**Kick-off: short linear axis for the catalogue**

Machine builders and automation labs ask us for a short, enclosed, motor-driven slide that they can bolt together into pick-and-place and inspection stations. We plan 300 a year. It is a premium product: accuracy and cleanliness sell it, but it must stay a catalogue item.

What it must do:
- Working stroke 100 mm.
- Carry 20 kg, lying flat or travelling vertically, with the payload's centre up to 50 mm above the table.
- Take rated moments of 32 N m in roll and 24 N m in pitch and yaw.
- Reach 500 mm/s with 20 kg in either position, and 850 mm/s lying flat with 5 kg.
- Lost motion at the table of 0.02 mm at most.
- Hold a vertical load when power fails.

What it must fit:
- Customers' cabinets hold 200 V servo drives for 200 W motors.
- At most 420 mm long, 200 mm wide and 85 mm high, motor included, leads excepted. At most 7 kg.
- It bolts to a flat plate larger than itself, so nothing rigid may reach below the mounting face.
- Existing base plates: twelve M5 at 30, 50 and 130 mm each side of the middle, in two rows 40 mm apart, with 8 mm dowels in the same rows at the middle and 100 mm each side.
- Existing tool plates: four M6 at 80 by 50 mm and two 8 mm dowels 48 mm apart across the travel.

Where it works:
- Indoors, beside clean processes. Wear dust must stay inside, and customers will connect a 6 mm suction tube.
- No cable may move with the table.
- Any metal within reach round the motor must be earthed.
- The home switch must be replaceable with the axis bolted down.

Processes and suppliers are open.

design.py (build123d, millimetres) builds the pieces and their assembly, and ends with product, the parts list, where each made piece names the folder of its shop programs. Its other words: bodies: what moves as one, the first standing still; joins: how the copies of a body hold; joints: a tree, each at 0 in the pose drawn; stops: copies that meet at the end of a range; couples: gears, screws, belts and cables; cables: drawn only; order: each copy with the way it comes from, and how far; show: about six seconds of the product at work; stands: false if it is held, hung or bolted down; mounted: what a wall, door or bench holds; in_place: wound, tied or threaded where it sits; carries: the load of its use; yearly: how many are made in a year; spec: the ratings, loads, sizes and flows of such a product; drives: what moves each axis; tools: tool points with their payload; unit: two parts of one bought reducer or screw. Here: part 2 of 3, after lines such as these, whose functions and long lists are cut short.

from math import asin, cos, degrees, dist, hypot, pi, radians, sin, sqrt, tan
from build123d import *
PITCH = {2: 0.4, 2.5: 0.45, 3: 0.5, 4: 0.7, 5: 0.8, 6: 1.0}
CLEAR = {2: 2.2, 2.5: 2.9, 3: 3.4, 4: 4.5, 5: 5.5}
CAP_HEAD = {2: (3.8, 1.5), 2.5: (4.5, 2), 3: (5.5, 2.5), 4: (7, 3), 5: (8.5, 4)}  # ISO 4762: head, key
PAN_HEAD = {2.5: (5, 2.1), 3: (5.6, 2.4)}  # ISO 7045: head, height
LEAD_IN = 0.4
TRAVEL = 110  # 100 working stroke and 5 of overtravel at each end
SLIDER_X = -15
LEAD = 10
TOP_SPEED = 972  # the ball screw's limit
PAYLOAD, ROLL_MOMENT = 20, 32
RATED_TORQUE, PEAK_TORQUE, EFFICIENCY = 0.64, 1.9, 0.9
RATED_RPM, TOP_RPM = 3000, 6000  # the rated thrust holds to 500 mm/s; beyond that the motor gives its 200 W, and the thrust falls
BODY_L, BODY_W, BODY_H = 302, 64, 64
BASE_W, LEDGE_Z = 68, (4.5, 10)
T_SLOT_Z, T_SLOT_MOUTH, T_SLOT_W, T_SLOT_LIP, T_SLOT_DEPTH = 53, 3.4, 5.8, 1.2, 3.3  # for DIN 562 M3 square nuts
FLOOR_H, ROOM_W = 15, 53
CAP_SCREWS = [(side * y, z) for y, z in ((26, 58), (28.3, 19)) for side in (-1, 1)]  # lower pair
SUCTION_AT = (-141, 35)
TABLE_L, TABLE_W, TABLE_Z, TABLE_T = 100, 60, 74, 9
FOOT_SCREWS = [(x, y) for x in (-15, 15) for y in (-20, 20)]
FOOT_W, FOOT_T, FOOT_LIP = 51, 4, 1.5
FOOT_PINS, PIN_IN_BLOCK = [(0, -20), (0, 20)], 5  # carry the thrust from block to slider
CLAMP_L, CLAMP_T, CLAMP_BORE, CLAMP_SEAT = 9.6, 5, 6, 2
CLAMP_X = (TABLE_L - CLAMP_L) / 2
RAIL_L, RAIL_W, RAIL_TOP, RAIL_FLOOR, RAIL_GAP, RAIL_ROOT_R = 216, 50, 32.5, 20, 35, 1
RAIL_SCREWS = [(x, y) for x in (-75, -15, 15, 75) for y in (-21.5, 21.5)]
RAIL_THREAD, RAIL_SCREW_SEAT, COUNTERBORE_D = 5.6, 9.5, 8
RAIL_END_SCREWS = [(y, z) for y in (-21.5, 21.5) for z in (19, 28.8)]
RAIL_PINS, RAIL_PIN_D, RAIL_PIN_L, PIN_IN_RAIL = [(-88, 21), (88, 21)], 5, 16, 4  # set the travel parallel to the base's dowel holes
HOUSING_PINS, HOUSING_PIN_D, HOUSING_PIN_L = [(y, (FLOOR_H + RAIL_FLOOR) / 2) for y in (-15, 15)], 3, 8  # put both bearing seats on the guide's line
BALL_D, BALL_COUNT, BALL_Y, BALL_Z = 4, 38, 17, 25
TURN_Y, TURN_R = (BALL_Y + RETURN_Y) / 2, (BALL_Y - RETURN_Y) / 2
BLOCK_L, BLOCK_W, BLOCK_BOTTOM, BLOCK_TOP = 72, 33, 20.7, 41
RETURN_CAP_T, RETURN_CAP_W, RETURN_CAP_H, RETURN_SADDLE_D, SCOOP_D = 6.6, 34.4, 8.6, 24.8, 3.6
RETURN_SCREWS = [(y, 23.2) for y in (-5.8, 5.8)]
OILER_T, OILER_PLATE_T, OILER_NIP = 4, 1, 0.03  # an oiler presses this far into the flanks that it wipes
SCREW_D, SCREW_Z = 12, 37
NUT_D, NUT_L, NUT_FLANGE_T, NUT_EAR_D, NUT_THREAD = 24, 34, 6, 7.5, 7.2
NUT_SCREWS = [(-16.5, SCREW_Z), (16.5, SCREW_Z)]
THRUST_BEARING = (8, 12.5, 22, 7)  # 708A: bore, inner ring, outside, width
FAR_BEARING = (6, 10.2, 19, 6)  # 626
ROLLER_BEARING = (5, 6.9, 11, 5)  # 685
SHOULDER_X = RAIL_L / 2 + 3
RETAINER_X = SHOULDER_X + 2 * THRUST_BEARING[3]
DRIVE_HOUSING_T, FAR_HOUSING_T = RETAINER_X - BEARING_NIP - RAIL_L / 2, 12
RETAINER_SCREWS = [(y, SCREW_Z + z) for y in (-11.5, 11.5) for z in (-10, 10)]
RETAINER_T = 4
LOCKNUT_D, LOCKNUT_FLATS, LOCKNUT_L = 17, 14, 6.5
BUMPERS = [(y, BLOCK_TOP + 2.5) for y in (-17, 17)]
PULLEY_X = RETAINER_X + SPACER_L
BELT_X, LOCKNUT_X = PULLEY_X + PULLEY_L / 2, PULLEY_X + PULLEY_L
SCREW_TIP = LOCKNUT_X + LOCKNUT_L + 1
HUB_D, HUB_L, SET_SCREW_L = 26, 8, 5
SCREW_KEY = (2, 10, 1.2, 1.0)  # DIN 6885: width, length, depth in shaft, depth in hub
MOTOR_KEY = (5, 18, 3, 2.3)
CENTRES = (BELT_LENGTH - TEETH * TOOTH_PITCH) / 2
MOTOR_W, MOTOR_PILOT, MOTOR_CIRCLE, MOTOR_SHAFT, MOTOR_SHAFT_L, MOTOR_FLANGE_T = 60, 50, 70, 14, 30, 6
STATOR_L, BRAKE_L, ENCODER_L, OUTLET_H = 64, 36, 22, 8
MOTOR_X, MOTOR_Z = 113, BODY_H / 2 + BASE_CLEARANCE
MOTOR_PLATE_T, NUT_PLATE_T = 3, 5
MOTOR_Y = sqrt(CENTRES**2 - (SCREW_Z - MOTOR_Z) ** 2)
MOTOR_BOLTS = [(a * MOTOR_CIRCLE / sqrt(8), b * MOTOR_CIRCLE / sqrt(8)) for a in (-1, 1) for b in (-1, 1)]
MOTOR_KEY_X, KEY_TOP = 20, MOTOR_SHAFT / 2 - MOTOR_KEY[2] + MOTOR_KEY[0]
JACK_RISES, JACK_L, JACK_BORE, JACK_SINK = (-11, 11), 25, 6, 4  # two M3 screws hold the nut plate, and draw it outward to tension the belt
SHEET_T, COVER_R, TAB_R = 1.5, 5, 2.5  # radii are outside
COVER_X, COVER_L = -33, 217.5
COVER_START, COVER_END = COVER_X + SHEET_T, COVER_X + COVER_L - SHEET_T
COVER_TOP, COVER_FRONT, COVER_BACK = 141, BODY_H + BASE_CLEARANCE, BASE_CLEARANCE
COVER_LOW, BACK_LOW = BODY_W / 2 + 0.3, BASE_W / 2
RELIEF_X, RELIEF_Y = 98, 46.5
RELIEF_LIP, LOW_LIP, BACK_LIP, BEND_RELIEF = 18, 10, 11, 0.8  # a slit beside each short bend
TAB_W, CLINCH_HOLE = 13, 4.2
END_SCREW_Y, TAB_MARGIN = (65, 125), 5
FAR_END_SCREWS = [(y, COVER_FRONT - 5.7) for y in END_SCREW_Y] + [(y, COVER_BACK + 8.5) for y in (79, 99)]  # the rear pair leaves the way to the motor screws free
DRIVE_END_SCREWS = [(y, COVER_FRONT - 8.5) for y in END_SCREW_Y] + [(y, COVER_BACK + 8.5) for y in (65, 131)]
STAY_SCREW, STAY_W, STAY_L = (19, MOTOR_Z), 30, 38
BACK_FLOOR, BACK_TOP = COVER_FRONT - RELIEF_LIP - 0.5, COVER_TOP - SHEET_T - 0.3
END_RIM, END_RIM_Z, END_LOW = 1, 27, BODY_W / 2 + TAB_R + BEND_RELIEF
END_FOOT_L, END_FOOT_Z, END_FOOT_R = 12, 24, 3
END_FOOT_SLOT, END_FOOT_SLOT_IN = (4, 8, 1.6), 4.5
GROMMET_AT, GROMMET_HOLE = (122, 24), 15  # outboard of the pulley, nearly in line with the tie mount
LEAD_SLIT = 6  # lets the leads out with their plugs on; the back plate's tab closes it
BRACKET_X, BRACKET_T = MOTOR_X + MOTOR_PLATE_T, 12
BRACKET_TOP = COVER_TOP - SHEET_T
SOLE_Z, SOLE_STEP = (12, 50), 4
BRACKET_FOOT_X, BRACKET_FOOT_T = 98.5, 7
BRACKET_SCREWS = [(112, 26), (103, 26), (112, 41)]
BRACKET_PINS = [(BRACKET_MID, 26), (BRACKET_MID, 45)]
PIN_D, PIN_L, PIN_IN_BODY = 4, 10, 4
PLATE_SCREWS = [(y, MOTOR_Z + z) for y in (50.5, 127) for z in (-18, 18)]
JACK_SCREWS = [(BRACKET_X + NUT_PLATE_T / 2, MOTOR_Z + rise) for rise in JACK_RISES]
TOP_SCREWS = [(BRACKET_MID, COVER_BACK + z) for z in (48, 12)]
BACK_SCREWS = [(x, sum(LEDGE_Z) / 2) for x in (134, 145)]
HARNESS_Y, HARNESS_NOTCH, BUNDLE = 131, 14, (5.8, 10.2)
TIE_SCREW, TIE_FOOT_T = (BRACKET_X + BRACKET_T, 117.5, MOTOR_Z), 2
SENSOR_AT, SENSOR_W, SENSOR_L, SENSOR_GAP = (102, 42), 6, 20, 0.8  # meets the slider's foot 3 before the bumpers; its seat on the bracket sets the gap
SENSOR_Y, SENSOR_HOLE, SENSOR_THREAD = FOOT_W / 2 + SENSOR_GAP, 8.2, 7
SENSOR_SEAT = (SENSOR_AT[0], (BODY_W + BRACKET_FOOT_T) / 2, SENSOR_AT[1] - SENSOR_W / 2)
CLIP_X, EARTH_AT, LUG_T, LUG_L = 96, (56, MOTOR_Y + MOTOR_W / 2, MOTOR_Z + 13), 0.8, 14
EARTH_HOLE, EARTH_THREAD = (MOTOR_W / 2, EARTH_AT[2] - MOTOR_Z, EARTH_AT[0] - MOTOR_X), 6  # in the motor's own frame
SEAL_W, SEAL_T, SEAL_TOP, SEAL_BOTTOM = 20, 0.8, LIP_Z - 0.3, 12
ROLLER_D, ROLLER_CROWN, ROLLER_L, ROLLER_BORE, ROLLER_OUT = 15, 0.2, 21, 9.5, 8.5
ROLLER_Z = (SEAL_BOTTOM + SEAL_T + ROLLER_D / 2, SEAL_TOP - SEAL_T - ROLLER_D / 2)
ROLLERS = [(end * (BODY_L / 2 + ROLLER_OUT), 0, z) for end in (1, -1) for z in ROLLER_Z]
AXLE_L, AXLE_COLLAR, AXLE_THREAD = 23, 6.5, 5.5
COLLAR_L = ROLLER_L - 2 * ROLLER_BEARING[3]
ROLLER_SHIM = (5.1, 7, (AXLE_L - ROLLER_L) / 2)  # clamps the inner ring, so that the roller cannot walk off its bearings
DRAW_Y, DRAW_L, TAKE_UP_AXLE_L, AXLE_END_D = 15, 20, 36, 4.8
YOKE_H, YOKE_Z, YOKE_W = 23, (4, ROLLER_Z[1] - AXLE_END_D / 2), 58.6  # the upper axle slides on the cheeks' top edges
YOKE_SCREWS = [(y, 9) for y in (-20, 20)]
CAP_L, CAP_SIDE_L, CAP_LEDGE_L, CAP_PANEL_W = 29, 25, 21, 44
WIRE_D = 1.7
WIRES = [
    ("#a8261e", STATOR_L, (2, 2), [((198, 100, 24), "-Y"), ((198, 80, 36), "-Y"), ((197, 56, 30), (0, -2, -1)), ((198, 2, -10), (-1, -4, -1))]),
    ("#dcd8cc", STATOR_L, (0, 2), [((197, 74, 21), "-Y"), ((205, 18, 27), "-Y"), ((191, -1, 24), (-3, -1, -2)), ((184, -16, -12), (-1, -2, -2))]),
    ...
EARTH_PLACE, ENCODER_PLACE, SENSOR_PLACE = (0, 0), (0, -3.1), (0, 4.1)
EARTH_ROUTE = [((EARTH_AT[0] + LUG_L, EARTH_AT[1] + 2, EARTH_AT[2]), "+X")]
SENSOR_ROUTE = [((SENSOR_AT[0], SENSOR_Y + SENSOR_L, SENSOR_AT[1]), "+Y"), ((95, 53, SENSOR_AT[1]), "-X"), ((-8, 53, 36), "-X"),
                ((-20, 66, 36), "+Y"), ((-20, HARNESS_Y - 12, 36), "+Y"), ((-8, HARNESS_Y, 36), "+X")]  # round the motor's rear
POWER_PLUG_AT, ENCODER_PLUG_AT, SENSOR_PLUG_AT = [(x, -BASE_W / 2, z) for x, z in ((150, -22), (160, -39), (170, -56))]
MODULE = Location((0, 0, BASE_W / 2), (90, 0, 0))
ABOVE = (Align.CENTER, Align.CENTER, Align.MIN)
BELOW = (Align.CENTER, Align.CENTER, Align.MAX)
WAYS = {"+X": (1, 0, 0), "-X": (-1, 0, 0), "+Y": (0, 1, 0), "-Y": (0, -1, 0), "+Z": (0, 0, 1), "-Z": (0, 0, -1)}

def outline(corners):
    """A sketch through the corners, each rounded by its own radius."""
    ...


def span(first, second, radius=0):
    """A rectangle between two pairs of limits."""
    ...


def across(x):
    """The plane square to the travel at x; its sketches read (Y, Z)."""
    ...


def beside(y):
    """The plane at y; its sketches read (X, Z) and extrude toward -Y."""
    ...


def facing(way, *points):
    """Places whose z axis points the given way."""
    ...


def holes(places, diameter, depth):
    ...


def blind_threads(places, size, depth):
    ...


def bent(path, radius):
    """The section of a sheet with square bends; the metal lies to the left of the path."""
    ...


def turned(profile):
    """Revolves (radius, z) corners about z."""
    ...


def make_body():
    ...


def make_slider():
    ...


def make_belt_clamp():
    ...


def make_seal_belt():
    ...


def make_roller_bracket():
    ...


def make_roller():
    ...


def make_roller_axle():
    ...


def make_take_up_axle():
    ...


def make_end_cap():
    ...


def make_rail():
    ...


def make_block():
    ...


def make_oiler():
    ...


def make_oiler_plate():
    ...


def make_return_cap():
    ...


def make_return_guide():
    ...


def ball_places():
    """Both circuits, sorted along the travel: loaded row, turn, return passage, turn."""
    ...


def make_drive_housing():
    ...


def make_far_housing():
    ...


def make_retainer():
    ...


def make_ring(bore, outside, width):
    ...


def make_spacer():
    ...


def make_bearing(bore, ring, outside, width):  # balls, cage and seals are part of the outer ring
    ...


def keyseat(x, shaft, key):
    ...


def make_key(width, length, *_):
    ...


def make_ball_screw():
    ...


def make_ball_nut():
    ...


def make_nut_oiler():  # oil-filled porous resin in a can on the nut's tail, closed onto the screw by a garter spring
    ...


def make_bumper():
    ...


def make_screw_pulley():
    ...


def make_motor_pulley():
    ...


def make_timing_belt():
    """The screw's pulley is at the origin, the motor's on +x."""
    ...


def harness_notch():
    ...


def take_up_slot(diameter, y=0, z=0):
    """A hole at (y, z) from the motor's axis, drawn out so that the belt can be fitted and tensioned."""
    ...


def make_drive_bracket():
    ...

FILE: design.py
def make_motor_plate():
    margin = 6.5
    with BuildPart() as part:
        with BuildSketch():
            add(span((PLATE_SCREWS[0][0] - margin, PLATE_SCREWS[-1][0] + margin), (MOTOR_Z - MOTOR_W / 2, MOTOR_Z + MOTOR_W / 2), 3))
            add(harness_notch(), mode=Mode.SUBTRACT)
            add(take_up_slot(MOTOR_PILOT + 0.6), mode=Mode.SUBTRACT)
            for y, z in MOTOR_BOLTS:
                add(take_up_slot(CLEAR[5], y, z), mode=Mode.SUBTRACT)
            with Locations(*PLATE_SCREWS):
                Circle(CLEAR[4] / 2, mode=Mode.SUBTRACT)
        extrude(amount=MOTOR_PLATE_T)
    return part.part


def nut_plate_outline():
    with BuildSketch() as sketch:
        RectangleRounded(MOTOR_W, MOTOR_W, 4)
        Circle(MOTOR_PILOT / 2 + 0.5, mode=Mode.SUBTRACT)
    return sketch.sketch


def make_nut_plate():
    with BuildPart() as part:
        extrude(nut_plate_outline(), NUT_PLATE_T)
        holes([(y, z, NUT_PLATE_T) for y, z in MOTOR_BOLTS], 5, NUT_PLATE_T)
        holes(facing("+X", *[(MOTOR_W / 2, rise, NUT_PLATE_T / 2) for rise in JACK_RISES]), 3, MOTOR_W / 2)
    return part.part


def motor_section():
    """The frame's corners are scalloped for the screws and their driver."""
    with BuildSketch() as sketch:
        Rectangle(MOTOR_W, MOTOR_W)
        with GridLocations(MOTOR_W, MOTOR_W, 2, 2):
            RectangleRounded(21, 21, 5, mode=Mode.SUBTRACT)
    return sketch.sketch


def lead_outlet(z):
    with Locations((MOTOR_W / 2, 0, z)):
        Box(2 * OUTLET_H, 14, 12)


def make_motor_stator():
    with BuildPart() as part:
        extrude(motor_section(), -STATOR_L)
        extrude(span((-MOTOR_W / 2, MOTOR_W / 2), (-MOTOR_W / 2, MOTOR_W / 2), 4), -MOTOR_FLANGE_T)
        Cylinder(MOTOR_PILOT / 2, 3, align=ABOVE)
        chamfer(part.edges().group_by(Axis.Z)[-1], LEAD_IN)
        lead_outlet(8 - STATOR_L)
        holes(facing("+X", EARTH_HOLE), 4, EARTH_THREAD)
        holes([(y, z, 0) for y, z in MOTOR_BOLTS], CLEAR[5], MOTOR_FLANGE_T)
        Hole(MOTOR_SHAFT / 2 + 0.05)
    return part.part


def make_motor_brake():
    with BuildPart() as part:
        extrude(motor_section(), -BRAKE_L)
        chamfer(part.edges().group_by(Axis.Z)[-1], 0.5)
        lead_outlet(8 - BRAKE_L)
        Hole(MOTOR_SHAFT / 2 + 0.05)
    return part.part


def make_motor_encoder():
    with BuildPart() as part:
        extrude(motor_section(), -ENCODER_L)
        chamfer(part.edges().group_by(Axis.Z)[0], 2)
        lead_outlet(8 - ENCODER_L)
    return part.part


def make_motor_rotor():
    with BuildPart() as part:
        with Locations(*facing("+X", (MOTOR_SHAFT_L, 0, 0))):
            Cylinder(MOTOR_SHAFT / 2, MOTOR_SHAFT_L + STATOR_L + BRAKE_L - 1, align=BELOW)
        chamfer(part.edges().filter_by(GeomType.CIRCLE), 0.5)
        keyseat(MOTOR_KEY_X, MOTOR_SHAFT, MOTOR_KEY)
    return part.part


# ---- Motor cover


def tab_of(screws, face_z):
    """The screws of an end plate that go into the panel whose outer face is at face_z, and the limits of their tab."""
    pair = [(y, z) for y, z in screws if abs(z - face_z) < TAB_W]
    return pair, (pair[0][0] - TAB_MARGIN, pair[1][0] + TAB_MARGIN)


def end_tabs(face_z, inward):
    """Folds a tab for two clinch nuts inward from each end of the panel whose outer face is at face_z."""
    for x, way, screws in ((COVER_START, 1, FAR_END_SCREWS), (COVER_END, -1, DRIVE_END_SCREWS)):
        root, (pair, (low, high)) = x + way * (TAB_R + BEND_RELIEF), tab_of(screws, face_z)
        extrude(Plane.XY.offset(face_z) * span((x, root), (low - BEND_RELIEF, high + BEND_RELIEF)), SHEET_T, both=True, mode=Mode.SUBTRACT)
        path = [(x, face_z + inward * TAB_W), (x, face_z), (root, face_z)]
        extrude(beside(low) * bent(path[:: way * inward], TAB_R), high - low, dir=(0, 1, 0))
        holes(facing("-X" if way > 0 else "+X", *[(x, y, z) for y, z in pair]), CLINCH_HOLE, SHEET_T)


def make_motor_cover():
    root = RELIEF_Y + COVER_R + BEND_RELIEF
    folds = [([(COVER_TOP, COVER_BACK), (COVER_TOP, COVER_FRONT), (root, COVER_FRONT)], COVER_START, COVER_END),
             ([(root, COVER_FRONT), (RELIEF_Y, COVER_FRONT), (RELIEF_Y, COVER_FRONT - RELIEF_LIP)], COVER_START, RELIEF_X - BEND_RELIEF),
             ([(root, COVER_FRONT), (COVER_LOW, COVER_FRONT), (COVER_LOW, COVER_FRONT - LOW_LIP)], RELIEF_X, COVER_END)]
    with BuildPart() as part:
        for path, start, end in folds:
            extrude(across(start) * bent(path, COVER_R), end - start, dir=(1, 0, 0))
        end_tabs(COVER_FRONT, -1)
        holes(facing("+Y", *[(x, COVER_TOP, z) for x, z in TOP_SCREWS + [STAY_SCREW]]), CLEAR[3], SHEET_T)
    return part.part


def make_back_plate():
    low_root, top_root = RELIEF_Y + TAB_R + BEND_RELIEF, BRACKET_TOP - TAB_R - BEND_RELIEF
    stay = (STAY_SCREW[0] - STAY_W / 2, STAY_SCREW[0] + STAY_W / 2)
    folds = [([(RELIEF_Y, BACK_FLOOR), (RELIEF_Y, COVER_BACK), (low_root, COVER_BACK)], COVER_START, RELIEF_X - BEND_RELIEF),
             ([(BACK_LOW, COVER_BACK + BACK_LIP), (BACK_LOW, COVER_BACK), (low_root, COVER_BACK)], RELIEF_X, COVER_END),
             ([(top_root, COVER_BACK), (BRACKET_TOP, COVER_BACK), (BRACKET_TOP, COVER_BACK + STAY_L)], *stay)]
    with BuildPart() as part:
        with BuildSketch(Plane.XY.offset(COVER_BACK)):
            add(span((COVER_START, COVER_END), (low_root, BACK_TOP)))
            add(span((stay[0] - BEND_RELIEF, stay[1] + BEND_RELIEF), (top_root, COVER_TOP)), mode=Mode.SUBTRACT)
        extrude(amount=SHEET_T)
        for path, start, end in folds:
            extrude(across(start) * bent(path, TAB_R), end - start, dir=(1, 0, 0))
        end_tabs(COVER_BACK, 1)
        holes(facing("+Y", (STAY_SCREW[0], BRACKET_TOP, STAY_SCREW[1])), CLINCH_HOLE, SHEET_T)
        holes(facing("-Y", *[(x, BACK_LOW, z) for x, z in BACK_SCREWS]), CLEAR[3], SHEET_T)
    return part.part


def end_plate_corners(low):
    """From the front lower corner over the top, whose rear part stands proud, to the body's ledge."""
    return [(low, COVER_FRONT, 0), (COVER_TOP, COVER_FRONT, COVER_R), (COVER_TOP, END_RIM_Z + 1, 0), (COVER_TOP + END_RIM, END_RIM_Z, 0),
            (COVER_TOP + END_RIM, COVER_BACK, 1), (END_LOW, COVER_BACK, 1)]


def make_far_end_plate():
    sole, toe = BODY_W / 2, COVER_START - END_FOOT_L
    with BuildPart() as part:
        extrude(across(COVER_X) * outline(end_plate_corners(END_LOW)), SHEET_T, dir=(1, 0, 0))
        foot = bent([(toe, sole), (COVER_START, sole), (COVER_START, RELIEF_Y)], TAB_R)
        extrude(Plane.XY.offset(END_FOOT_Z) * foot, COVER_FRONT - END_FOOT_Z, dir=(0, 0, 1))
        fillet(part.edges().filter_by(Axis.Y).group_by(Axis.X)[0], END_FOOT_R)
        with BuildSketch(beside(sole + SHEET_T)):
            with Locations((toe + END_FOOT_SLOT_IN, T_SLOT_Z)):
                RectangleRounded(*END_FOOT_SLOT)
        extrude(amount=SHEET_T, mode=Mode.SUBTRACT)
        holes(facing("-X", *[(COVER_X, y, z) for y, z in FAR_END_SCREWS]), CLEAR[3], SHEET_T)
    return part.part


def make_drive_end_plate():
    with BuildPart() as part:
        with BuildSketch():
            add(outline(end_plate_corners(COVER_LOW)[1:] + [(END_LOW, SOLE_Z[0], 0.8), (COVER_LOW, SOLE_Z[0], 1), (COVER_LOW, COVER_FRONT, COVER_R)]))
            with Locations(*DRIVE_END_SCREWS):
                Circle(CLEAR[3] / 2, mode=Mode.SUBTRACT)
            with Locations(GROMMET_AT):
                Circle(GROMMET_HOLE / 2, mode=Mode.SUBTRACT)
                Rectangle(LEAD_SLIT, COVER_FRONT, align=(Align.CENTER, Align.MAX), mode=Mode.SUBTRACT)
        extrude(amount=SHEET_T)
    return part.part


# ---- Small bought parts


def make_fitting():
    with BuildPart() as part:
        turned([(1.3, -4), (2.5, -4), (2.5, 0), (4.6, 0), (5, 0.6), (5, 9), (3.7, 9), (3.7, 7), (4.1, 7), (4.1, 6), (3.1, 6), (3.1, 1.5), (1.3, 1.5)])
    return part.part


def make_fitting_collar():
    with BuildPart() as part:
        turned([(3.1, -3), (4.1, -3), (4.1, -2), (3.7, -2), (3.7, 0), (4.9, 0), (4.9, 1.4), (4.5, 1.8), (3.5, 1.8), (3.1, 1.4)])
    return part.part


def make_sensor():
    with BuildPart() as part:
        with BuildSketch():
            RectangleRounded(SENSOR_W, SENSOR_W, 1)
        extrude(amount=SENSOR_L)
        holes(facing("+Y", (0, SENSOR_W / 2, SENSOR_SEAT[1] - SENSOR_Y)), 2.7, SENSOR_W)
    return part.part


def make_earth_lug():
    with BuildPart() as part:
        with BuildSketch():
            Circle(4)
            Rectangle(3, LUG_L, align=(Align.CENTER, Align.MIN), rotation=-90)
            Circle(2.15, mode=Mode.SUBTRACT)
        extrude(amount=LUG_T)
        with Locations(*facing("+X", (LUG_L, 0, 2))):
            Cylinder(1.8, 6, align=BELOW)
    return part.part


def make_grommet():
    """A tie draws its sleeve tight on the leads, so that they can be neither pulled out nor pushed in."""
    waist, lip, sleeve, tie = GROMMET_HOLE / 2, GROMMET_HOLE / 2 + 2, 6.5, 7.3
    with BuildPart() as part:
        turned([(0, -8), (sleeve, -8), (sleeve, -6.5), (tie, -6.5), (tie, -3), (sleeve, -3), (sleeve, -1.5), (lip - 1, -1.5), (lip, 0), (waist, 0),
                (waist, SHEET_T), (lip, SHEET_T), (lip - 1, SHEET_T + 1.5), (0, SHEET_T + 1.5)])
        with BuildSketch():
            RectangleRounded(*BUNDLE, 0.8)
        extrude(amount=GROMMET_HOLE, both=True, mode=Mode.SUBTRACT)
    return part.part


def make_cable_clip():
    rise = HARNESS_Y - MOTOR_Y - MOTOR_W / 2
    with BuildPart() as part:
        Box(16, 16, 1.5, align=ABOVE)
        with BuildSketch(Plane.YZ):
            add(span((-7.5, 7.5), (0, rise + 6), 3))
            add(span((-6, 6), (rise - 4.5, rise + 4.5), 2), mode=Mode.SUBTRACT)
        extrude(amount=2.5, both=True)
    return part.part


def make_tie_mount():
    """The strain relief: a foot on the bracket, a tongue under the leads, and the tie drawn tight round both."""
    rise, (thick, wide), strap = HARNESS_Y - TIE_SCREW[1], BUNDLE, 1.2
    under = rise - thick / 2
    with BuildPart() as part:
        with BuildSketch(Plane.XY.offset(4)):
            add(span((under - TIE_FOOT_T - strap, under + thick + strap), (-wide / 2 - strap, wide / 2 + strap), 2))
            add(span((rise - 3, rise + 3), (wide / 2, wide / 2 + 5), 0.5))
            add(span((under, under + thick), (-wide / 2, wide / 2), 0.8), mode=Mode.SUBTRACT)
        extrude(amount=4.8)
        extrude(span((under - TIE_FOOT_T, under), (-4, 4)), 10, dir=(0, 0, 1))
        extrude(span((-4, under), (-4, 4)), TIE_FOOT_T, dir=(0, 0, 1))
        Hole(CLEAR[3] / 2)
    return part.part


def make_plug(columns, rows):
    """A keyed, latching housing with contacts on a 4.2 mm grid; the wires enter at x = 0."""
    grid = 4.2
    height = rows * grid + 1.4
    with BuildPart() as part:
        Box(14, columns * grid + 1.4, height, align=(Align.MAX, Align.CENTER, Align.MIN))
        with BuildSketch(across(-14)):
            with Locations((0, height / 2)):
                with GridLocations(grid, grid, columns, rows):
                    RectangleRounded(3.6, 3.6, 0.8)
                    Circle(1, mode=Mode.SUBTRACT)
        extrude(amount=-10)
        extrude(Plane.XZ * outline([(-6, height, 0), (-6, height + 2.6, 0), (-21, height + 2.6, 0), (-19, height + 0.6, 0), (-19, height + 1.4, 0), (-9, height + 1.4, 0), (-9, height, 0)]), 2, both=True)
    return part.part


def hex_socket(top, key, depth):
    with BuildSketch(Plane.XY.offset(top)) as socket:
        RegularPolygon(key / 2, 6, major_radius=False)
    extrude(socket.sketch, -depth, mode=Mode.SUBTRACT)


def shank(size, length):
    return [(0, -length), (0.38 * size, -length), (size / 2, 0.12 * size - length)]


def make_cap_screw(size, length):
    head, key = CAP_HEAD[size]
    with BuildPart() as part:
        turned(shank(size, length) + [(size / 2, 0), (head / 2, 0), (head / 2, 0.9 * size), (head / 2 - 0.1 * size, size), (0, size)])
        hex_socket(size, key, 0.55 * size)
    return part.part


def make_pan_screw(size, length):
    head, height = PAN_HEAD[size]
    with BuildPart() as part:
        turned(shank(size, length) + [(size / 2, 0), (head / 2, 0), (head / 2, height), (0, height)])
        fillet(part.edges().group_by(Axis.Z)[-1], 0.55 * height)
        with Locations((0, 0, height)):
            for angle in (0, 90):
                Box(size, 0.2 * size, 0.6 * height, rotation=(0, 0, angle), align=BELOW, mode=Mode.SUBTRACT)
    return part.part


def make_sems_screw():
    """M3 x 6 with a captive toothed washer, which locks it and bites through the paint to earth the sheet."""
    washer = 0.5
    with BuildPart() as part:
        with Locations((0, 0, washer)):
            add(make_pan_screw(3, 6))
        Cylinder(3, washer, align=ABOVE)
    return part.part


def make_countersunk_screw(size, length):
    with BuildPart() as part:
        turned(shank(size, length) + [(size / 2, -0.62 * size), (1.12 * size, 0), (0, 0)])
        hex_socket(0, 2, 1.3)
    return part.part


def make_set_screw(size, length):
    with BuildPart() as part:
        turned(shank(size, length) + [(size / 2, 0), (0, 0)])
        hex_socket(0, size / 2, size / 2)
    return part.part


def make_nut(size, flats, height):
    with BuildPart() as part:
        with BuildSketch():
            RegularPolygon(flats / 2, 6, major_radius=False)
            Circle(size / 2, mode=Mode.SUBTRACT)
        extrude(amount=height)
    return part.part


def make_locknut():
    with BuildPart() as part:
        with BuildSketch():
            Circle(LOCKNUT_D / 2)
            Rectangle(LOCKNUT_FLATS, LOCKNUT_FLATS, rotation=45, mode=Mode.INTERSECT)
        extrude(amount=LOCKNUT_L)
        Hole(THRUST_BEARING[0] / 2)
        holes(facing("+X", (LOCKNUT_D / 2, 0, LOCKNUT_L / 2)), 3, LOCKNUT_D / 2)
    return part.part


def make_clinch_nut():
    with BuildPart() as part:
        turned([(1.5, -0.9), (CLINCH_HOLE / 2, -0.9), (CLINCH_HOLE / 2, 0), (3.15, 0), (3.15, 1.5), (1.5, 1.5)])
    return part.part


def make_e_clip():
    with BuildPart() as part:
        with BuildSketch():
            Circle(5.5)
            Circle(2.5, mode=Mode.SUBTRACT)
            add(span((0, 6), (-2.05, 2.05)), mode=Mode.SUBTRACT)
        extrude(amount=0.7)
    return part.part


def make_dowel(diameter, length):
    with BuildPart() as part:
        Cylinder(diameter / 2, length, align=ABOVE)
        chamfer(part.edges().filter_by(GeomType.CIRCLE), diameter / 10)
    return part.part


def make_pull_dowel():
    with BuildPart() as part:
        add(make_dowel(RAIL_PIN_D, RAIL_PIN_L))
        blind_threads(facing("-Z", (0, 0, 0)), 3, 5)
    return part.part


def make_ball():
    with BuildPart() as part:
        Sphere(BALL_D / 2)
    return part.part


def copies(piece, way, points, frames=(MODULE,)):
    return [frame * place * piece for frame in frames for place in facing(way, *points)]


def both_ends(x, frame=MODULE):
    """A frame at each end, the drive end first, with its X pointing outward."""
    return [frame * Rot(0, 0, angle) * Pos(x, 0, 0) for angle in (0, 180)]


BELT_SLANT = -degrees(asin((SCREW_Z - MOTOR_Z) / CENTRES))  # the keys point along the belt, so that its teeth lie in the grooves

if __name__ == "__main__":
    carriage = MODULE * Pos(SLIDER_X, 0, 0)
    screw_axis = MODULE * Location((0, 0, SCREW_Z), (BELT_SLANT, 0, 0))
    motor_face = MODULE * Pos(MOTOR_X, MOTOR_Y, MOTOR_Z)
    rotor_axis = motor_face * Rot(BELT_SLANT, 0, 0)
    key_side = Rot(-90, 0, 0)
    body_ends, rail_ends, block_ends = both_ends(BODY_L / 2), both_ends(RAIL_L / 2), both_ends(BLOCK_L / 2, carriage)
    roller_axes = [MODULE * place for place in facing("+Y", *ROLLERS)]
    roller_seats = [(0, 0, -ROLLER_L / 2), (0, 0, COLLAR_L / 2)]
    thrust_seats = [(SHOULDER_X, 0, 0), (SHOULDER_X + THRUST_BEARING[3], 0, 0)]
    oiler_x = RETURN_CAP_T + OILER_T

    end_cap, roller_bracket, belt_clamp, take_up_axle = make_end_cap(), make_roller_bracket(), make_belt_clamp(), make_take_up_axle()
    return_cap, oiler, oiler_plate, roller, axle = make_return_cap(), make_oiler(), make_oiler_plate(), make_roller(), make_roller_axle()
    thrust_inner, thrust_outer = make_bearing(*THRUST_BEARING)
    far_inner, far_outer = make_bearing(*FAR_BEARING)
    roller_inner, roller_outer = make_bearing(*ROLLER_BEARING)
    m4x10, m4x12, m3x6 = make_cap_screw(4, 10), make_cap_screw(4, 12), make_sems_screw()
    dowel, clinch_nut = make_dowel(PIN_D, PIN_L), make_clinch_nut()
    axle_ends = [place * Rot(angle, 0, 0) for place in roller_axes for angle in (180, 0)]
    draw_line = [(y, ROLLER_Z[1]) for y in (-DRAW_Y, DRAW_Y)]

    assembly = Compound(children=[
        MODULE * make_body(),  # Body-1
        MODULE * make_rail(),  # Rail-1
        *copies(m4x10, "-Z", [(x, y, RAIL_SCREW_SEAT) for x, y in RAIL_SCREWS]),  # Rail screw
        *copies(make_pull_dowel(), "+Z", [(x, y, FLOOR_H + PIN_IN_RAIL - RAIL_PIN_L) for x, y in RAIL_PINS]),  # Rail dowel
        *copies(make_dowel(HOUSING_PIN_D, HOUSING_PIN_L), "+X", [(-PIN_IN_RAIL, y, z) for y, z in HOUSING_PINS], rail_ends),  # Housing dowel
        carriage * make_block(),  # Block-1
        *copies(make_ball(), "+Z", ball_places(), [carriage]),  # Ball
        *copies(make_return_guide(), "+Z", [(0, -TURN_Y, BALL_Z), (0, TURN_Y, BALL_Z)], block_ends),  # Return guide
        *[end * return_cap for end in block_ends],  # Return cap
        *[end * Pos(RETURN_CAP_T, 0, 0) * oiler for end in block_ends],  # Oiler
        *[end * Pos(oiler_x, 0, 0) * oiler_plate for end in block_ends],  # Oiler plate
        *copies(make_cap_screw(2, 16), "+X", [(oiler_x + OILER_PLATE_T, y, z) for y, z in RETURN_SCREWS], block_ends),  # Return cap screw
        carriage * Pos(0, 0, SCREW_Z) * across(-BLOCK_L / 2).location * make_ball_nut(),  # Ball nut-1
        carriage * Pos(0, 0, SCREW_Z) * across(NUT_L - BLOCK_L / 2).location * make_nut_oiler(),  # Nut oiler-1
        *copies(m4x12, "+X", [(NUT_FLANGE_T, y, z) for y, z in NUT_SCREWS], block_ends[1:]),  # Flange screw
        carriage * make_slider(),  # Slider-1

        *copies(dowel, "+Z", [(x, y, BLOCK_TOP - PIN_IN_BLOCK) for x, y in FOOT_PINS], [carriage]),  # Slider dowel
        *copies(m4x10, "+Z", [(x, y, BLOCK_TOP + FOOT_T) for x, y in FOOT_SCREWS], [carriage]),  # Slider screw
        *[end * Pos(0, 0, SEAL_TOP - SEAL_T) * belt_clamp for end in both_ends(CLAMP_X, carriage)],  # Belt clamp
        *copies(make_cap_screw(3, 8), "+Z", [(0, 0, SEAL_TOP - SEAL_T + CLAMP_SEAT)], both_ends(CLAMP_X, carriage)),  # Clamp screw
        screw_axis * key_side * make_ball_screw(),  # Ball screw-1
        rail_ends[0] * make_drive_housing(),  # Drive housing-1
        rail_ends[1] * make_far_housing(),  # Far housing-1
        *copies(make_cap_screw(4, 25), "+X", [(DRIVE_HOUSING_T, y, z) for y, z in RAIL_END_SCREWS], rail_ends[:1]),  # Drive housing screw
        *copies(make_cap_screw(4, 20), "+X", [(FAR_HOUSING_T, y, z) for y, z in RAIL_END_SCREWS], rail_ends[1:]),  # Far housing screw
        *copies(make_bumper(), "-X", [(0, y, z) for y, z in BUMPERS], rail_ends),  # Bumper
        *copies(thrust_inner, "+X", thrust_seats, [screw_axis]),  # Thrust bearing inner
        *copies(thrust_outer, "+X", thrust_seats, [screw_axis]),  # Thrust bearing outer
        *copies(far_inner, "-X", [(-SHOULDER_X, 0, 0)], [screw_axis]),  # Far bearing inner
        *copies(far_outer, "-X", [(-SHOULDER_X, 0, 0)], [screw_axis]),  # Far bearing outer
        *copies(make_e_clip(), "-X", [(-SHOULDER_X - FAR_BEARING[3], 0, 0)], [screw_axis]),  # E-clip
        MODULE * across(RETAINER_X).location * make_retainer(),  # Retainer-1
        *copies(make_countersunk_screw(3, 10), "+X", [(RETAINER_X + RETAINER_T, y, z) for y, z in RETAINER_SCREWS]),  # Retainer screw
        screw_axis * across(RETAINER_X).location * make_spacer(),  # Spacer-1
        screw_axis * key_side * Pos(BELT_X, 0, THRUST_BEARING[0] / 2 - SCREW_KEY[2]) * make_key(*SCREW_KEY),  # Screw key-1
        screw_axis * across(PULLEY_X).location * make_screw_pulley(),  # Screw pulley-1
        screw_axis * across(LOCKNUT_X).location * make_locknut(),  # Locknut-1
        *copies(make_set_screw(3, 4), "+Y", [(LOCKNUT_X + LOCKNUT_L / 2, THRUST_BEARING[0] / 2 + 4, 0)], [screw_axis]),  # Locknut screw
        screw_axis * across(BELT_X).location * make_timing_belt(),  # Timing belt-1
        MODULE * make_drive_bracket(),  # Drive bracket-1
        *copies(dowel, "+Y", [(x, BODY_W / 2 - PIN_IN_BODY, z) for x, z in BRACKET_PINS]),  # Dowel
        *copies(m4x12, "+Y", [(x, BODY_W / 2 + BRACKET_FOOT_T, z) for x, z in BRACKET_SCREWS]),  # Bracket screw
        MODULE * across(MOTOR_X).location * make_motor_plate(),  # Motor plate-1
        *copies(m4x12, "-X", [(MOTOR_X, y, z) for y, z in PLATE_SCREWS]),  # Motor plate screw
        motor_face * across(MOTOR_PLATE_T).location * make_nut_plate(),  # Nut plate-1
        *copies(make_cap_screw(3, JACK_L), "+Y", [(x, BRACKET_TOP - JACK_SINK, z) for x, z in JACK_SCREWS]),  # Jack screw
        motor_face * across(0).location * make_motor_stator(),  # Motor stator-1
        motor_face * across(-STATOR_L).location * make_motor_brake(),  # Motor brake-1
        motor_face * across(-STATOR_L - BRAKE_L).location * make_motor_encoder(),  # Motor encoder-1
        rotor_axis * key_side * make_motor_rotor(),  # Motor rotor-1
        *copies(make_cap_screw(5, 14), "-X", [(-MOTOR_FLANGE_T, y, z) for y, z in MOTOR_BOLTS], [motor_face]),  # Motor screw
        rotor_axis * key_side * Pos(MOTOR_KEY_X, 0, MOTOR_SHAFT / 2 - MOTOR_KEY[2]) * make_key(*MOTOR_KEY),  # Motor key-1
        rotor_axis * across(PULLEY_X - MOTOR_X).location * make_motor_pulley(),  # Motor pulley-1
        *copies(make_set_screw(4, SET_SCREW_L), "+Y", [(PULLEY_X - MOTOR_X - HUB_L / 2, KEY_TOP + SET_SCREW_L, 0)], [rotor_axis]),  # Set screw
        *copies(make_earth_lug(), "+Y", [EARTH_AT]),  # Earth lug
        *copies(make_ring(4.3, 8, LUG_T), "+Y", [(0, LUG_T, 0)], [MODULE * Pos(EARTH_AT)]),  # Earth lock washer
        *copies(make_cap_screw(4, 6), "+Y", [(0, 2 * LUG_T, 0)], [MODULE * Pos(EARTH_AT)]),  # Earth screw
        *copies(make_sensor(), "+Y", [(SENSOR_AT[0], SENSOR_Y, SENSOR_AT[1])]),  # Home sensor
        *copies(make_cap_screw(2.5, 12), "+Z", [(0, 0, SENSOR_W)], [MODULE * Pos(SENSOR_SEAT)]),  # Sensor screw
        *[end * roller_bracket for end in body_ends],  # Roller bracket
        *copies(m3x6, "+X", [(SHEET_T, y, z) for y, z in YOKE_SCREWS], body_ends),  # Roller bracket screw
        *[place * roller for place in roller_axes],  # Roller
        *[place * axle for place in roller_axes[::2]],  # Roller axle
        *[place * take_up_axle for place in roller_axes[1::2]],  # Take-up axle
        *copies(make_cap_screw(2.5, DRAW_L), "+X", [(YOKE_H, y, z) for y, z in draw_line], body_ends),  # Draw screw
        *copies(make_nut(2.5, 5, 2), "-X", [(YOKE_H - SHEET_T, y, z) for y, z in draw_line], body_ends),  # Draw nut
        *copies(roller_inner, "+Z", roller_seats, roller_axes),  # Roller bearing inner
        *copies(roller_outer, "+Z", roller_seats, roller_axes),  # Roller bearing outer
        *copies(make_ring(*ROLLER_SHIM), "+Z", [(0, 0, ROLLER_L / 2)], axle_ends),  # Roller shim
        *copies(make_pan_screw(2.5, 6), "+Z", [(0, 0, AXLE_L / 2 + SHEET_T)], axle_ends[:2] + axle_ends[4:6]),  # Axle screw
        MODULE * make_seal_belt(),  # Seal belt-1
        *[end * end_cap for end in body_ends],  # End cap
        *copies(make_pan_screw(3, 30), "+X", [(CAP_SIDE_L, y, z) for y, z in CAP_SCREWS], body_ends),  # End cap screw
        MODULE * make_motor_cover(),  # Motor cover-1
        MODULE * make_back_plate(),  # Back plate-1
        MODULE * make_far_end_plate(),  # Far end plate-1
        MODULE * across(COVER_END).location * make_drive_end_plate(),  # Drive end plate-1
        *copies(clinch_nut, "+X", [(COVER_START + SHEET_T, y, z) for y, z in FAR_END_SCREWS]),  # Far tab nut
        *copies(clinch_nut, "-X", [(COVER_END - SHEET_T, y, z) for y, z in DRIVE_END_SCREWS]),  # Drive tab nut
        *copies(clinch_nut, "-Y", [(STAY_SCREW[0], BRACKET_TOP - SHEET_T, STAY_SCREW[1])]),  # Stay nut
        *copies(m3x6, "+Y", [(x, COVER_TOP, z) for x, z in TOP_SCREWS + [STAY_SCREW]]),  # Cover screw
        *copies(m3x6, "+Y", [(x, BACK_LOW + SHEET_T, z) for x, z in BACK_SCREWS]),  # Back plate screw
        *copies(m3x6, "-X", [(COVER_X, y, z) for y, z in FAR_END_SCREWS]),  # Far plate screw
        *copies(m3x6, "+X", [(COVER_X + COVER_L, y, z) for y, z in DRIVE_END_SCREWS]),  # Drive plate screw
        *copies(make_grommet(), "+X", [(COVER_END, *GROMMET_AT)]),  # Grommet
        *copies(make_cable_clip(), "+Y", [(CLIP_X, MOTOR_Y + MOTOR_W / 2, MOTOR_Z)]),  # Cable clip
        *copies(make_tie_mount(), "+X", [TIE_SCREW]),  # Tie mount
        *copies(make_pan_screw(3, 8), "+X", [(TIE_FOOT_T, 0, 0)], [MODULE * Pos(TIE_SCREW)]),  # Tie screw
        *copies(make_fitting(), "+Y", [(SUCTION_AT[0], BODY_W / 2, SUCTION_AT[1])]),  # Suction fitting
        *copies(make_fitting_collar(), "+Y", [(SUCTION_AT[0], BODY_W / 2 + 9, SUCTION_AT[1])]),  # Fitting collar
        MODULE * Pos(POWER_PLUG_AT) * Rot(-90, 0, 0) * make_plug(3, 2),  # Power plug-1
        MODULE * Pos(ENCODER_PLUG_AT) * Rot(-90, 0, 0) * make_plug(3, 3),  # Encoder plug-1
        MODULE * Pos(SENSOR_PLUG_AT) * Rot(-90, 0, 0) * make_plug(3, 1),  # Sensor plug-1
    ])


# ---- The product


def world(x, y, z):
    return [x, -z, y + BASE_W / 2]


def named(piece, count, first=1):
    return [f"{piece}-{k}" for k in range(first, first + count)]


def put(what, way, travel=40):
    x, y, z = WAYS.get(way, way)
    return {"put": what if isinstance(what, list) else [what], "from": [x, -z, y], "travel": travel}


def put_round(what, *moves):
    """The moves lead from the piece's place outward."""
    return {"put": what, "path": [[x, -z, y] for x, y, z in moves]}


def made(folder, material, finish, **more):
    return {"folder": folder, "material": material, "finish": finish, **more}


def bought(name, material, finish, grams, **more):
    return {"bought": name, "material": material, "finish": finish, "grams": grams, **more}


def lead(diameter, finish, start, place, loop, plug):
    """One lead of the harness; place is where it lies in the bundle: outward from the motor, and toward the table."""
    out, up = place
    exit_y, exit_z = GROMMET_AT
    inside = [((CLIP_X, HARNESS_Y + out, MOTOR_Z + up), "+X"), ((BRACKET_X + BRACKET_T + 14, HARNESS_Y + out, MOTOR_Z + up), "+X"),
              ((COVER_END - 8, exit_y + out, exit_z + up), "+X"), ((COVER_END + 3, exit_y + out, exit_z + up), "+X"),
              ((COVER_END + 15 + out, exit_y - 12, exit_z + up), "-Y")]
    x, y, z = plug
    tail = [((x + 16, y + 7 + out, z + up), "-X"), ((x, y + 7 + out, z + up), "-X")]
    through = []
    for point, way in start + inside + loop + tail:
        a, b, c = WAYS.get(way, way)
        through.append(["frame", world(*point), [a, -c, b]])
    return {"d": diameter, "finish": finish, "through": through}


def from_motor(length, place):
    """A lead rises from the outlet that lies this far behind the motor's face, and turns into the bundle."""
    x, z = MOTOR_X - length + 14, MOTOR_Z + place[1]
    return [((x, MOTOR_Y + MOTOR_W / 2 + OUTLET_H / 2 + place[0], z), "+X"), ((x + 20, HARNESS_Y + place[0], z), "+X")]


def from_encoder(place):
    """The encoder's cable leaves the top of its outlet and arches over the brake's."""
    (x, y, z), way = from_motor(STATOR_L + BRAKE_L + ENCODER_L, place)[0]
    low, run, rise = y + 2, 8.5, 3.5
    return [((x, low, z), way), ((x + run, low + rise, z), (1, 1, 0)), ((x + 2 * run, low + 2 * rise, z), way), ((x + 5 * run, HARNESS_Y, z), way)]


def behind(place):
    """The loop of a lead that hangs behind the drive end."""
    out, up = place
    return [((COVER_END + 20 + out, 62, 3 + up), (0, -3, -1)), ((COVER_END + 14 + out, 0, -18 + up), (-1, -4, -1))]


def axle_of(k):
    return f"{'Roller' if k % 2 else 'Take-up'} axle-{(k + 1) // 2}"


def roller_steps(k):
    rings = [[f"Roller bearing inner-{n}", f"Roller bearing outer-{n}"] for n in (2 * k - 1, 2 * k)]
    return {"group": f"roller {k}", "steps": [{"put": [f"Roller-{k}"]}, put(rings[0], "-Y"), put(axle_of(k), "+Y"), put(rings[1], "+Y"),
                                              put(f"Roller shim-{2 * k - 1}", "-Y"), put(f"Roller shim-{2 * k}", "+Y")]}


def seal_end_steps(n, way):
    first, second = 2 * n - 1, 2 * n
    unit = [{"put": [f"Roller bracket-{n}"]}, put(f"@roller {first}", "-Z"), put(f"Axle screw-{first}", "-Y"), put(f"Axle screw-{second}", "+Y"),
            put(f"@roller {second}", "+Z"), put(named("Draw nut", 2, first), "+Z"), put(named("Draw screw", 2, first), way)]
    return [roller_steps(first), roller_steps(second), {"group": f"roller unit {n}", "steps": unit},
            put(f"@roller unit {n}", way), put(named("Roller bracket screw", 2, first), way)]


def block_end_steps(n, way):
    """The cap lies on its back while its turns are filled with greased balls and closed by the guides."""
    outward = WAYS[way][0]
    inward = (-outward, 0, 0)
    turn = [k for k, (x, _, _) in enumerate(ball_places(), 1) if outward * x > BLOCK_L / 2][::-outward]
    cap = [{"put": [f"Return cap-{n}"]}, *[put([f"Ball-{a}", f"Ball-{b}"], inward) for a, b in zip(turn[::2], turn[1::2])], put(named("Return guide", 2, 2 * n - 1), inward)]
    return [{"group": f"return cap {n}", "steps": cap}, *[put(what, way, RAIL_L) for what in (f"@return cap {n}", f"Oiler-{n}", f"Oiler plate-{n}", named("Return cap screw", 2, 2 * n - 1))]]


ALONG_BELT = (0, MOTOR_Y / CENTRES, (MOTOR_Z - SCREW_Z) / CENTRES)
STRAIGHT_BALLS = [k for k, (x, _, _) in enumerate(ball_places(), 1) if abs(x) <= BLOCK_L / 2]
FAR_LIMIT, DRIVE_LIMIT = -TRAVEL / 2 - SLIDER_X, TRAVEL / 2 - SLIDER_X
THRUST = 2 * pi * EFFICIENCY * 1000 / LEAD  # newtons at the slider for 1 N m at the motor
SERVO = f"AC servo motor 200 W 200 V, {RATED_RPM} rpm rated and {TOP_RPM} at most, 60 mm frame, with 24 V holding brake of 1.3 N m, 17-bit encoder and M4 earth terminal"
BALL_SCREW = "ground ball screw 12 x 10, preloaded nut with two-eared flange and lubrication unit, ends machined to order"
THRUST_PAIR = "angular contact ball bearing 708A-2RZ, 8 x 22 x 7, sealed and greased for life, matched back to back"
PULLEY = "timing pulley HTD 20-5M-9, low-backlash grooves, hard-anodised"
FITTING = "push-in fitting M5 for 6 mm tube, round body with inner hexagon and face gasket"
PAINTED = "#4b4a4b paint"

product = {
    "name": "Single-axis slide module, 100 mm stroke",
    "yearly": 300,
    "pieces": {
        "Body": made("body", "aluminium 6063-T6", "anodised aluminium"),
        "Slider": made("slider", "aluminium 6063-T6", "anodised aluminium"),
        "Belt clamp": made("belt_clamp", "aluminium 6061-T6", "aluminium"),
        "Seal belt": made("seal_belt", "rubber", "#aebcc6 plastic"),
        "Roller bracket": made("roller_bracket", "steel DC01", "zinc steel"),
        "Roller": made("roller", "acetal (POM)", "white plastic"),
        "Roller axle": made("roller_axle", "stainless steel 303", "stainless steel"),
        "Take-up axle": made("take_up_axle", "stainless steel 303", "stainless steel"),
        "End cap": made("end_cap", "ABS", "#515255 plastic"),
        "Rail": made("rail", "steel C45", "steel"),
        "Block": made("block", "case-hardening steel 16MnCr5", "steel"),
        "Return cap": made("return_cap", "acetal (POM)", "black plastic"),
        "Return guide": made("return_guide", "acetal (POM)", "white plastic"),
        "Oiler plate": made("oiler_plate", "steel DC01", "zinc steel"),
        "Drive housing": made("drive_housing", "aluminium 6061-T6", "aluminium"),
        "Far housing": made("far_housing", "aluminium 6061-T6", "aluminium"),
        "Retainer": made("retainer", "mild steel S235", "zinc steel"),
        "Spacer": made("spacer", "stainless steel 303", "stainless steel"),
        "Drive bracket": made("drive_bracket", "aluminium 6061-T6", "aluminium"),
        "Motor plate": made("motor_plate", "mild steel S235", "zinc steel"),
        "Nut plate": made("nut_plate", "mild steel S235", "zinc steel"),
        "Motor cover": made("motor_cover", "steel DC01", PAINTED),
        "Back plate": made("back_plate", "steel DC01", PAINTED),
        "Far end plate": made("far_end_plate", "steel DC01", PAINTED),
        "Drive end plate": made("drive_end_plate", "steel DC01", PAINTED),
        "Motor stator": bought(SERVO, "aluminium", "black paint", 620,
                               threads=[{"male": False, "d": 4, "pitch": PITCH[4], "from": EARTH_HOLE, "to": [EARTH_HOLE[0] - EARTH_THREAD, *EARTH_HOLE[1:]]}]),
        "Motor brake": bought(SERVO, "steel", "blackened steel", 380),
        "Motor encoder": bought(SERVO, "PBT-GF30", "#a3231c plastic", 80),
        "Motor rotor": bought(SERVO, "steel", "steel", 220),
        "Ball screw": bought(BALL_SCREW, "hardened steel", "steel", 200,
                             threads=[{"male": True, "d": 8, "pitch": 1, "from": [LOCKNUT_X - 1.5, 0, 0], "to": [SCREW_TIP, 0, 0]}]),
        "Ball nut": bought(BALL_SCREW, "hardened steel", "steel", 110),
        "Nut oiler": bought(BALL_SCREW, "HDPE", "#d9c9a0 plastic", 4),
        "Ball": {"bought": "BALL 4"},  # grade 10, chosen in steps of 0.001 for the preload
        "Oiler": bought("guide lubrication unit, oil-filled porous resin with steel sleeves in its holes", "HDPE", "#d9c9a0 plastic", 1),
        "Thrust bearing inner": bought(THRUST_PAIR, "bearing steel 100Cr6", "steel", 4),
        "Thrust bearing outer": bought(THRUST_PAIR, "bearing steel 100Cr6", "steel", 8),
        "Far bearing inner": {"bought": "BEARING 626"},
        "Far bearing outer": {"bought": "BEARING 626"},
        "Roller bearing inner": {"bought": "BEARING 685"},
        "Roller bearing outer": {"bought": "BEARING 685"},
        "Screw pulley": bought(f"{PULLEY}, two flanges, bore 8 H7 with keyway", "aluminium", "anodised aluminium", 22),
        "Motor pulley": bought(f"{PULLEY}, no flanges, hub, bore 14 H7 with keyway", "aluminium", "anodised aluminium", 24,
                               threads=[{"male": False, "d": 4, "pitch": PITCH[4], "from": [HUB_D / 2, 0, -HUB_L / 2], "to": [KEY_TOP, 0, -HUB_L / 2]}]),
        "Timing belt": bought("timing belt HTD 280-5M-9", "rubber CR", "black rubber", 9),
        "Bumper": bought("push-in urethane bumper 8 x 3 for a 4 mm hole", "rubber", "#d98a1e rubber", 0.3),
        "Home sensor": bought("inductive proximity sensor, block 6 x 6 x 20, flush, factor 1 (1.5 mm on aluminium), 24 V NPN, normally closed", "PBT-GF30", "black plastic", 2),
        "Suction fitting": bought(FITTING, "brass", "nickel", 5, threads=[{"male": True, "d": 5, "pitch": 0.8, "from": [0, 0, 0], "to": [0, 0, -4]}]),
        "Fitting collar": bought(FITTING, "acetal (POM)", "black plastic", 0.2),
        "Grommet": bought("split cable grommet 11 x 15 x 1.5", "rubber", "black rubber", 1),
        "Cable clip": bought("self-adhesive wire saddle, nylon, 105 C", "PA6", "white plastic", 1),  # its top unlatches for the leads
        "Tie mount": bought("cable tie 4.8 on a right-angle screw mount M3, nylon", "PA6", "white plastic", 1),
        "Power plug": bought("keyed plug, 6 poles at 4.2 mm, 600 V 9 A", "PA6", "white plastic", 5),
        "Encoder plug": bought("keyed plug, 9 poles at 4.2 mm, 600 V 9 A", "PA6", "white plastic", 7),
        "Sensor plug": bought("keyed plug, 3 poles at 4.2 mm, 600 V 9 A", "PA6", "white plastic", 3),
        "Screw key": bought("parallel key DIN 6885 A 2 x 2 x 10", "steel C45", "steel", 0.3),
        "Motor key": bought("parallel key DIN 6885 A 5 x 5 x 18", "steel C45", "steel", 3),
        "Earth lug": bought("ring terminal M4 for 0.75 mm2", "copper", "tin", 0.7),
        "Earth lock washer": bought("serrated lock washer DIN 6798 A 4.3", "spring steel", "zinc steel", 0.2),
        "Earth screw": {"bought": "ISO4762 M4x6"},
        "E-clip": {"bought": "DIN6799 5"},
        "Locknut": bought("bearing locknut M8 x 1, 14 square x 6.5, with side lock", "steel C45", "blackened steel", 7,
                          threads=[{"male": False, "d": 8, "pitch": 1, "from": [0, 0, 0], "to": [0, 0, LOCKNUT_L]},
                                   {"male": False, "d": 3, "pitch": PITCH[3], "from": [LOCKNUT_D / 2, 0, LOCKNUT_L / 2], "to": [3.7, 0, LOCKNUT_L / 2]}]),
        "Locknut screw": {"bought": "ISO4026 M3x4"},  # brass-tipped, to spare the thread
        "Roller shim": bought("bearing shim ring 5 x 7 x 1", "steel", "steel", 0.15),
        **{name: {"bought": "CLINCH M3"} for name in ("Far tab nut", "Drive tab nut", "Stay nut")},
        "Sensor screw": {"bought": "ISO4762 M2.5x12"},
        "Draw screw": {"bought": f"ISO4762 M2.5x{DRAW_L}"},
        "Draw nut": {"bought": "ISO4032 M2.5"},
        "Jack screw": {"bought": f"ISO4762 M3x{JACK_L}"},
        "Rail dowel": bought(f"pull dowel DIN 7979 D {RAIL_PIN_D} x {RAIL_PIN_L}", "hardened steel", "steel", 2),
        "Housing dowel": {"bought": f"ISO2338 {HOUSING_PIN_D}x{HOUSING_PIN_L}"},
        **{name: {"bought": "ISO2338 4x10"} for name in ("Dowel", "Slider dowel")},
        "Set screw": {"bought": f"ISO4026 M4x{SET_SCREW_L}"},
        "Retainer screw": {"bought": "ISO10642 M3x10"},
        "Return cap screw": {"bought": "ISO4762 M2x16"},
        "Clamp screw": {"bought": "ISO4762 M3x8", "finish": "stainless steel"},
        **{name: {"bought": "ISO4762 M4x10"} for name in ("Rail screw", "Slider screw")},
        **{name: {"bought": "ISO4762 M4x12"} for name in ("Flange screw", "Bracket screw", "Motor plate screw")},
        "Far housing screw": {"bought": "ISO4762 M4x20"},
        "Drive housing screw": {"bought": "ISO4762 M4x25"},
        "Motor screw": {"bought": "ISO4762 M5x14"},
        "Axle screw": {"bought": "ISO7045 M2.5x6"},
        "Tie screw": {"bought": "ISO7045 M3x8"},
        **{name: bought("pan head screw M3x6 with captive toothed washer", "steel", "zinc steel", 0.8, threads=[{"male": True, "d": 3, "pitch": PITCH[3], "from": [0, 0, 0], "to": [0, 0, -5.5]}])
           for name in ("Roller bracket screw", "Cover screw", "Back plate screw", "Far plate screw", "Drive plate screw")},
        "End cap screw": {"bought": "ISO7045 M3x30"},  # with a dry nylon locking patch, as liquid locks crack the caps' ABS
    },
    "bodies": {
        "frame": ["Body-1"],
        "slider": ["Slider-1", "Block-1", "Ball nut-1", "Nut oiler-1", *named("Ball", 2 * BALL_COUNT),
                   *[copy for piece in ("Return guide", "Return cap screw", "Slider screw") for copy in named(piece, 4)],
                   *[copy for piece in ("Return cap", "Oiler", "Oiler plate", "Flange screw", "Slider dowel", "Belt clamp", "Clamp screw") for copy in named(piece, 2)]],
        "screw": ["Ball screw-1", *named("Thrust bearing inner", 2), "Far bearing inner-1", "E-clip-1", "Spacer-1", "Screw key-1", "Screw pulley-1", "Locknut-1", "Locknut screw-1"],
        "rotor": ["Motor rotor-1", "Motor key-1", "Motor pulley-1", "Set screw-1"],
        **{f"roller {k}": [f"Roller-{k}", *named("Roller bearing outer", 2, 2 * k - 1)] for k in range(1, 5)},
    },
    "joins": [
        ["Far bearing inner-1", "Ball screw-1", "press"],
        ["Cable clip-1", "Motor stator-1", "glue"],
        *[[f"Dowel-{k}", "Drive bracket-1", "press"] for k in (1, 2)],
        *[[f"Slider dowel-{k}", "Slider-1", "press"] for k in (1, 2)],
        *[[f"Rail dowel-{k}", "Body-1", "press"] for k in (1, 2)],
        *[[f"Housing dowel-{k}", "Rail-1", "press"] for k in range(1, 5)],
        *[[f"{end} tab nut-{k}", "Motor cover-1" if k < 3 else "Back plate-1", "press"] for end in ("Far", "Drive") for k in range(1, 5)],
        ["Stay nut-1", "Back plate-1", "press"],
        *[[f"Bumper-{k}", "Drive housing-1" if k < 3 else "Far housing-1", "press"] for k in range(1, 5)],
        *[[f"Roller bearing outer-{k}", f"Roller-{(k + 1) // 2}", "press"] for k in range(1, 9)],
        *[[f"Roller bearing inner-{k}", axle_of((k + 1) // 2), "press"] for k in range(1, 9)],
    ],
    "joints": [
        {"name": "slide", "type": "slide", "on": "frame", "moves": "slider", "at": world(SLIDER_X, 0, SCREW_Z), "axis": [1, 0, 0], "range": [FAR_LIMIT, DRIVE_LIMIT]},
        {"name": "screw", "type": "hinge", "on": "frame", "moves": "screw", "at": world(SHOULDER_X + THRUST_BEARING[3], 0, SCREW_Z), "axis": [1, 0, 0]},
        {"name": "rotor", "type": "hinge", "on": "frame", "moves": "rotor", "at": world(MOTOR_X, MOTOR_Y, MOTOR_Z), "axis": [1, 0, 0]},
        *[{"name": f"roller {k}", "type": "hinge", "on": "frame", "moves": f"roller {k}", "at": world(*centre), "axis": [0, 0, 1]} for k, centre in enumerate(ROLLERS, 1)],
    ],
    "stops": [
        {"joint": "slide", "at": DRIVE_LIMIT, "between": ["Slider-1", "Bumper-1"]},
        {"joint": "slide", "at": FAR_LIMIT, "between": ["Slider-1", "Bumper-3"]},
    ],
    "couples": [  # the rotor drives the screw and the screw the slide; the train is listed from the slide back
        {"follows": "screw", "drive": "slide", "ratio": -360 / LEAD, "between": ["Ball screw-1", "Ball nut-1"], "unit": True},
        {"follows": "rotor", "drive": "screw", "between": ["Motor pulley-1", "Screw pulley-1"], "belt": "Timing belt-1"},
        {"follows": "roller 2", "drive": "slide", "between": ["Roller-2", "Slider-1"], "belt": "Seal belt-1"},
        *[{"follows": f"roller {k}", "drive": "roller 2", "between": [f"Roller-{k}", "Roller-2"], "belt": "Seal belt-1"} for k in (1, 3, 4)],
    ],
    "drives": [{"joint": "slide", "by": ["Motor stator-1", "Motor rotor-1"], "rated": round(RATED_TORQUE * THRUST), "peak": round(PEAK_TORQUE * THRUST), "speed": min(TOP_SPEED, TOP_RPM * LEAD / 60), "brake": True}],
    "tools": [{"on": "Slider-1", "at": world(SLIDER_X, 0, TABLE_Z), "payload_kg": PAYLOAD}],
    # The servo drive and the stop circuit stand in a cabinet of their own; the leads end in three different keyed plugs.
    # The cabinet holds the 6 A mains breaker, the drive's overload trip and the 1 A fuse of the 24 V rail.
    # 200 V three-phase from the drive, 1.6 A rated, 4.9 A peak: power plug 1 to 3, red, white and black 0.75 mm2, to the stator.
    # Earth: power plug 4, green 0.75 mm2, to a lug on the motor's frame; on through the plated motor plate to the bare bracket,
    # through bare threads to the body, and through toothed washers to each painted sheet.
    # 24 V 0.3 A from the drive's brake output: power plug 5 and 6, two 0.5 mm2 wires, to the brake.
    # 5 V 0.2 A and serial data from the drive's encoder input: encoder plug 1 to 5, shielded pairs, to the encoder.
    # 24 V 10 mA and the drive's home input: sensor plug 1 to 3, three cores, to the home sensor.
    # After homing at 20 mm/s the drive's position limits brake every move within the working stroke.
    # The cabinet's stop button has the drive brake at peak torque; 0.1 s later its relay opens both torque-off channels and the brake's 24 V.
    "cables": [
        *[lead(WIRE_D, f"{colour} plastic", from_motor(length, place), place, loop or behind(place), POWER_PLUG_AT) for colour, length, place, loop in WIRES],
        lead(WIRE_D, "green plastic", EARTH_ROUTE, EARTH_PLACE, behind(EARTH_PLACE), POWER_PLUG_AT),
        lead(4, "black rubber", from_encoder(ENCODER_PLACE), ENCODER_PLACE, behind(ENCODER_PLACE), ENCODER_PLUG_AT),
        lead(2, "grey plastic", SENSOR_ROUTE, SENSOR_PLACE, behind(SENSOR_PLACE), SENSOR_PLUG_AT),
    ],
    "order": [  # screws without a toothed washer or a locking patch go in with medium threadlocker
        {"group": "slider", "steps": [{"put": ["Slider-1"]}, put(named("Slider dowel", 2), "-Z")]},
        {"group": "cover", "steps": [{"put": ["Motor cover-1"]}, put(named("Far tab nut", 2), "+X"), put(named("Drive tab nut", 2), "-X")]},
        {"group": "back plate", "steps": [{"put": ["Back plate-1"]}, put(named("Far tab nut", 2, 3), "+X"), put(named("Drive tab nut", 2, 3), "-X"), put("Stay nut-1", "-Y")]},
        {"group": "drive housing", "steps": [{"put": ["Drive housing-1"]}, put(named("Bumper", 2), "-X")]},
        {"group": "far housing", "steps": [{"put": ["Far housing-1"]}, put(named("Bumper", 2, 3), "+X")]},
        {"group": "guide", "steps": [
            {"put": ["Rail-1"]},
            put(named("Housing dowel", 2), "+X"),
            put(named("Housing dowel", 2, 3), "-X"),
            put("Block-1", "+X", RAIL_L),
            *block_end_steps(2, "-X"),
            *[put([f"Ball-{a}", f"Ball-{b}"], "+X", RAIL_L) for a, b in zip(STRAIGHT_BALLS[::2], STRAIGHT_BALLS[1::2])],  # from a tube, with the rail on its far end
            *block_end_steps(1, "+X"),
            put(["Ball screw-1", "Ball nut-1", "Nut oiler-1"], "+Z"),
            put("@slider", "+Z"),
            put(named("Slider screw", 4), "+Z", 50),
            put("@drive housing", "+X", 60),
            put(named("Drive housing screw", 4), "+X", 60),
            *[put([f"Thrust bearing inner-{k}", f"Thrust bearing outer-{k}"], "+X", 60) for k in (1, 2)],
            put("Retainer-1", "+X"),
            put(named("Retainer screw", 4), "+X"),  # tightened crosswise to 0.5 N m; more would dish the retainer
            put("Spacer-1", "+X"),
            put("Screw key-1", ALONG_BELT),
            put("Screw pulley-1", "+X"),
            put("Locknut-1", "+X"),
            put("Locknut screw-1", ALONG_BELT),
            put("@far housing", "-X"),
            put(named("Far housing screw", 4), "-X"),
            put(["Far bearing inner-1", "Far bearing outer-1"], "-X"),
            put("E-clip-1", "-Y"),
            put_round(named("Flange screw", 2), (-25, 0, 0), (0, 0, 50)),  # tightened with the slider run to the far stop
        ]},
        {"put": ["Body-1"]},
        put("@guide", "+X", BODY_L),
        put(named("Rail dowel", 2), "-Z"),
        put(named("Rail screw", 8), "-Z"),
        {"group": "bracket", "steps": [{"put": ["Drive bracket-1"]}, put(named("Dowel", 2), "-Y")]},
        put("@bracket", "+Y"),
        put(named("Bracket screw", 3), "+Y", 120),
        put("Nut plate-1", "-X"),
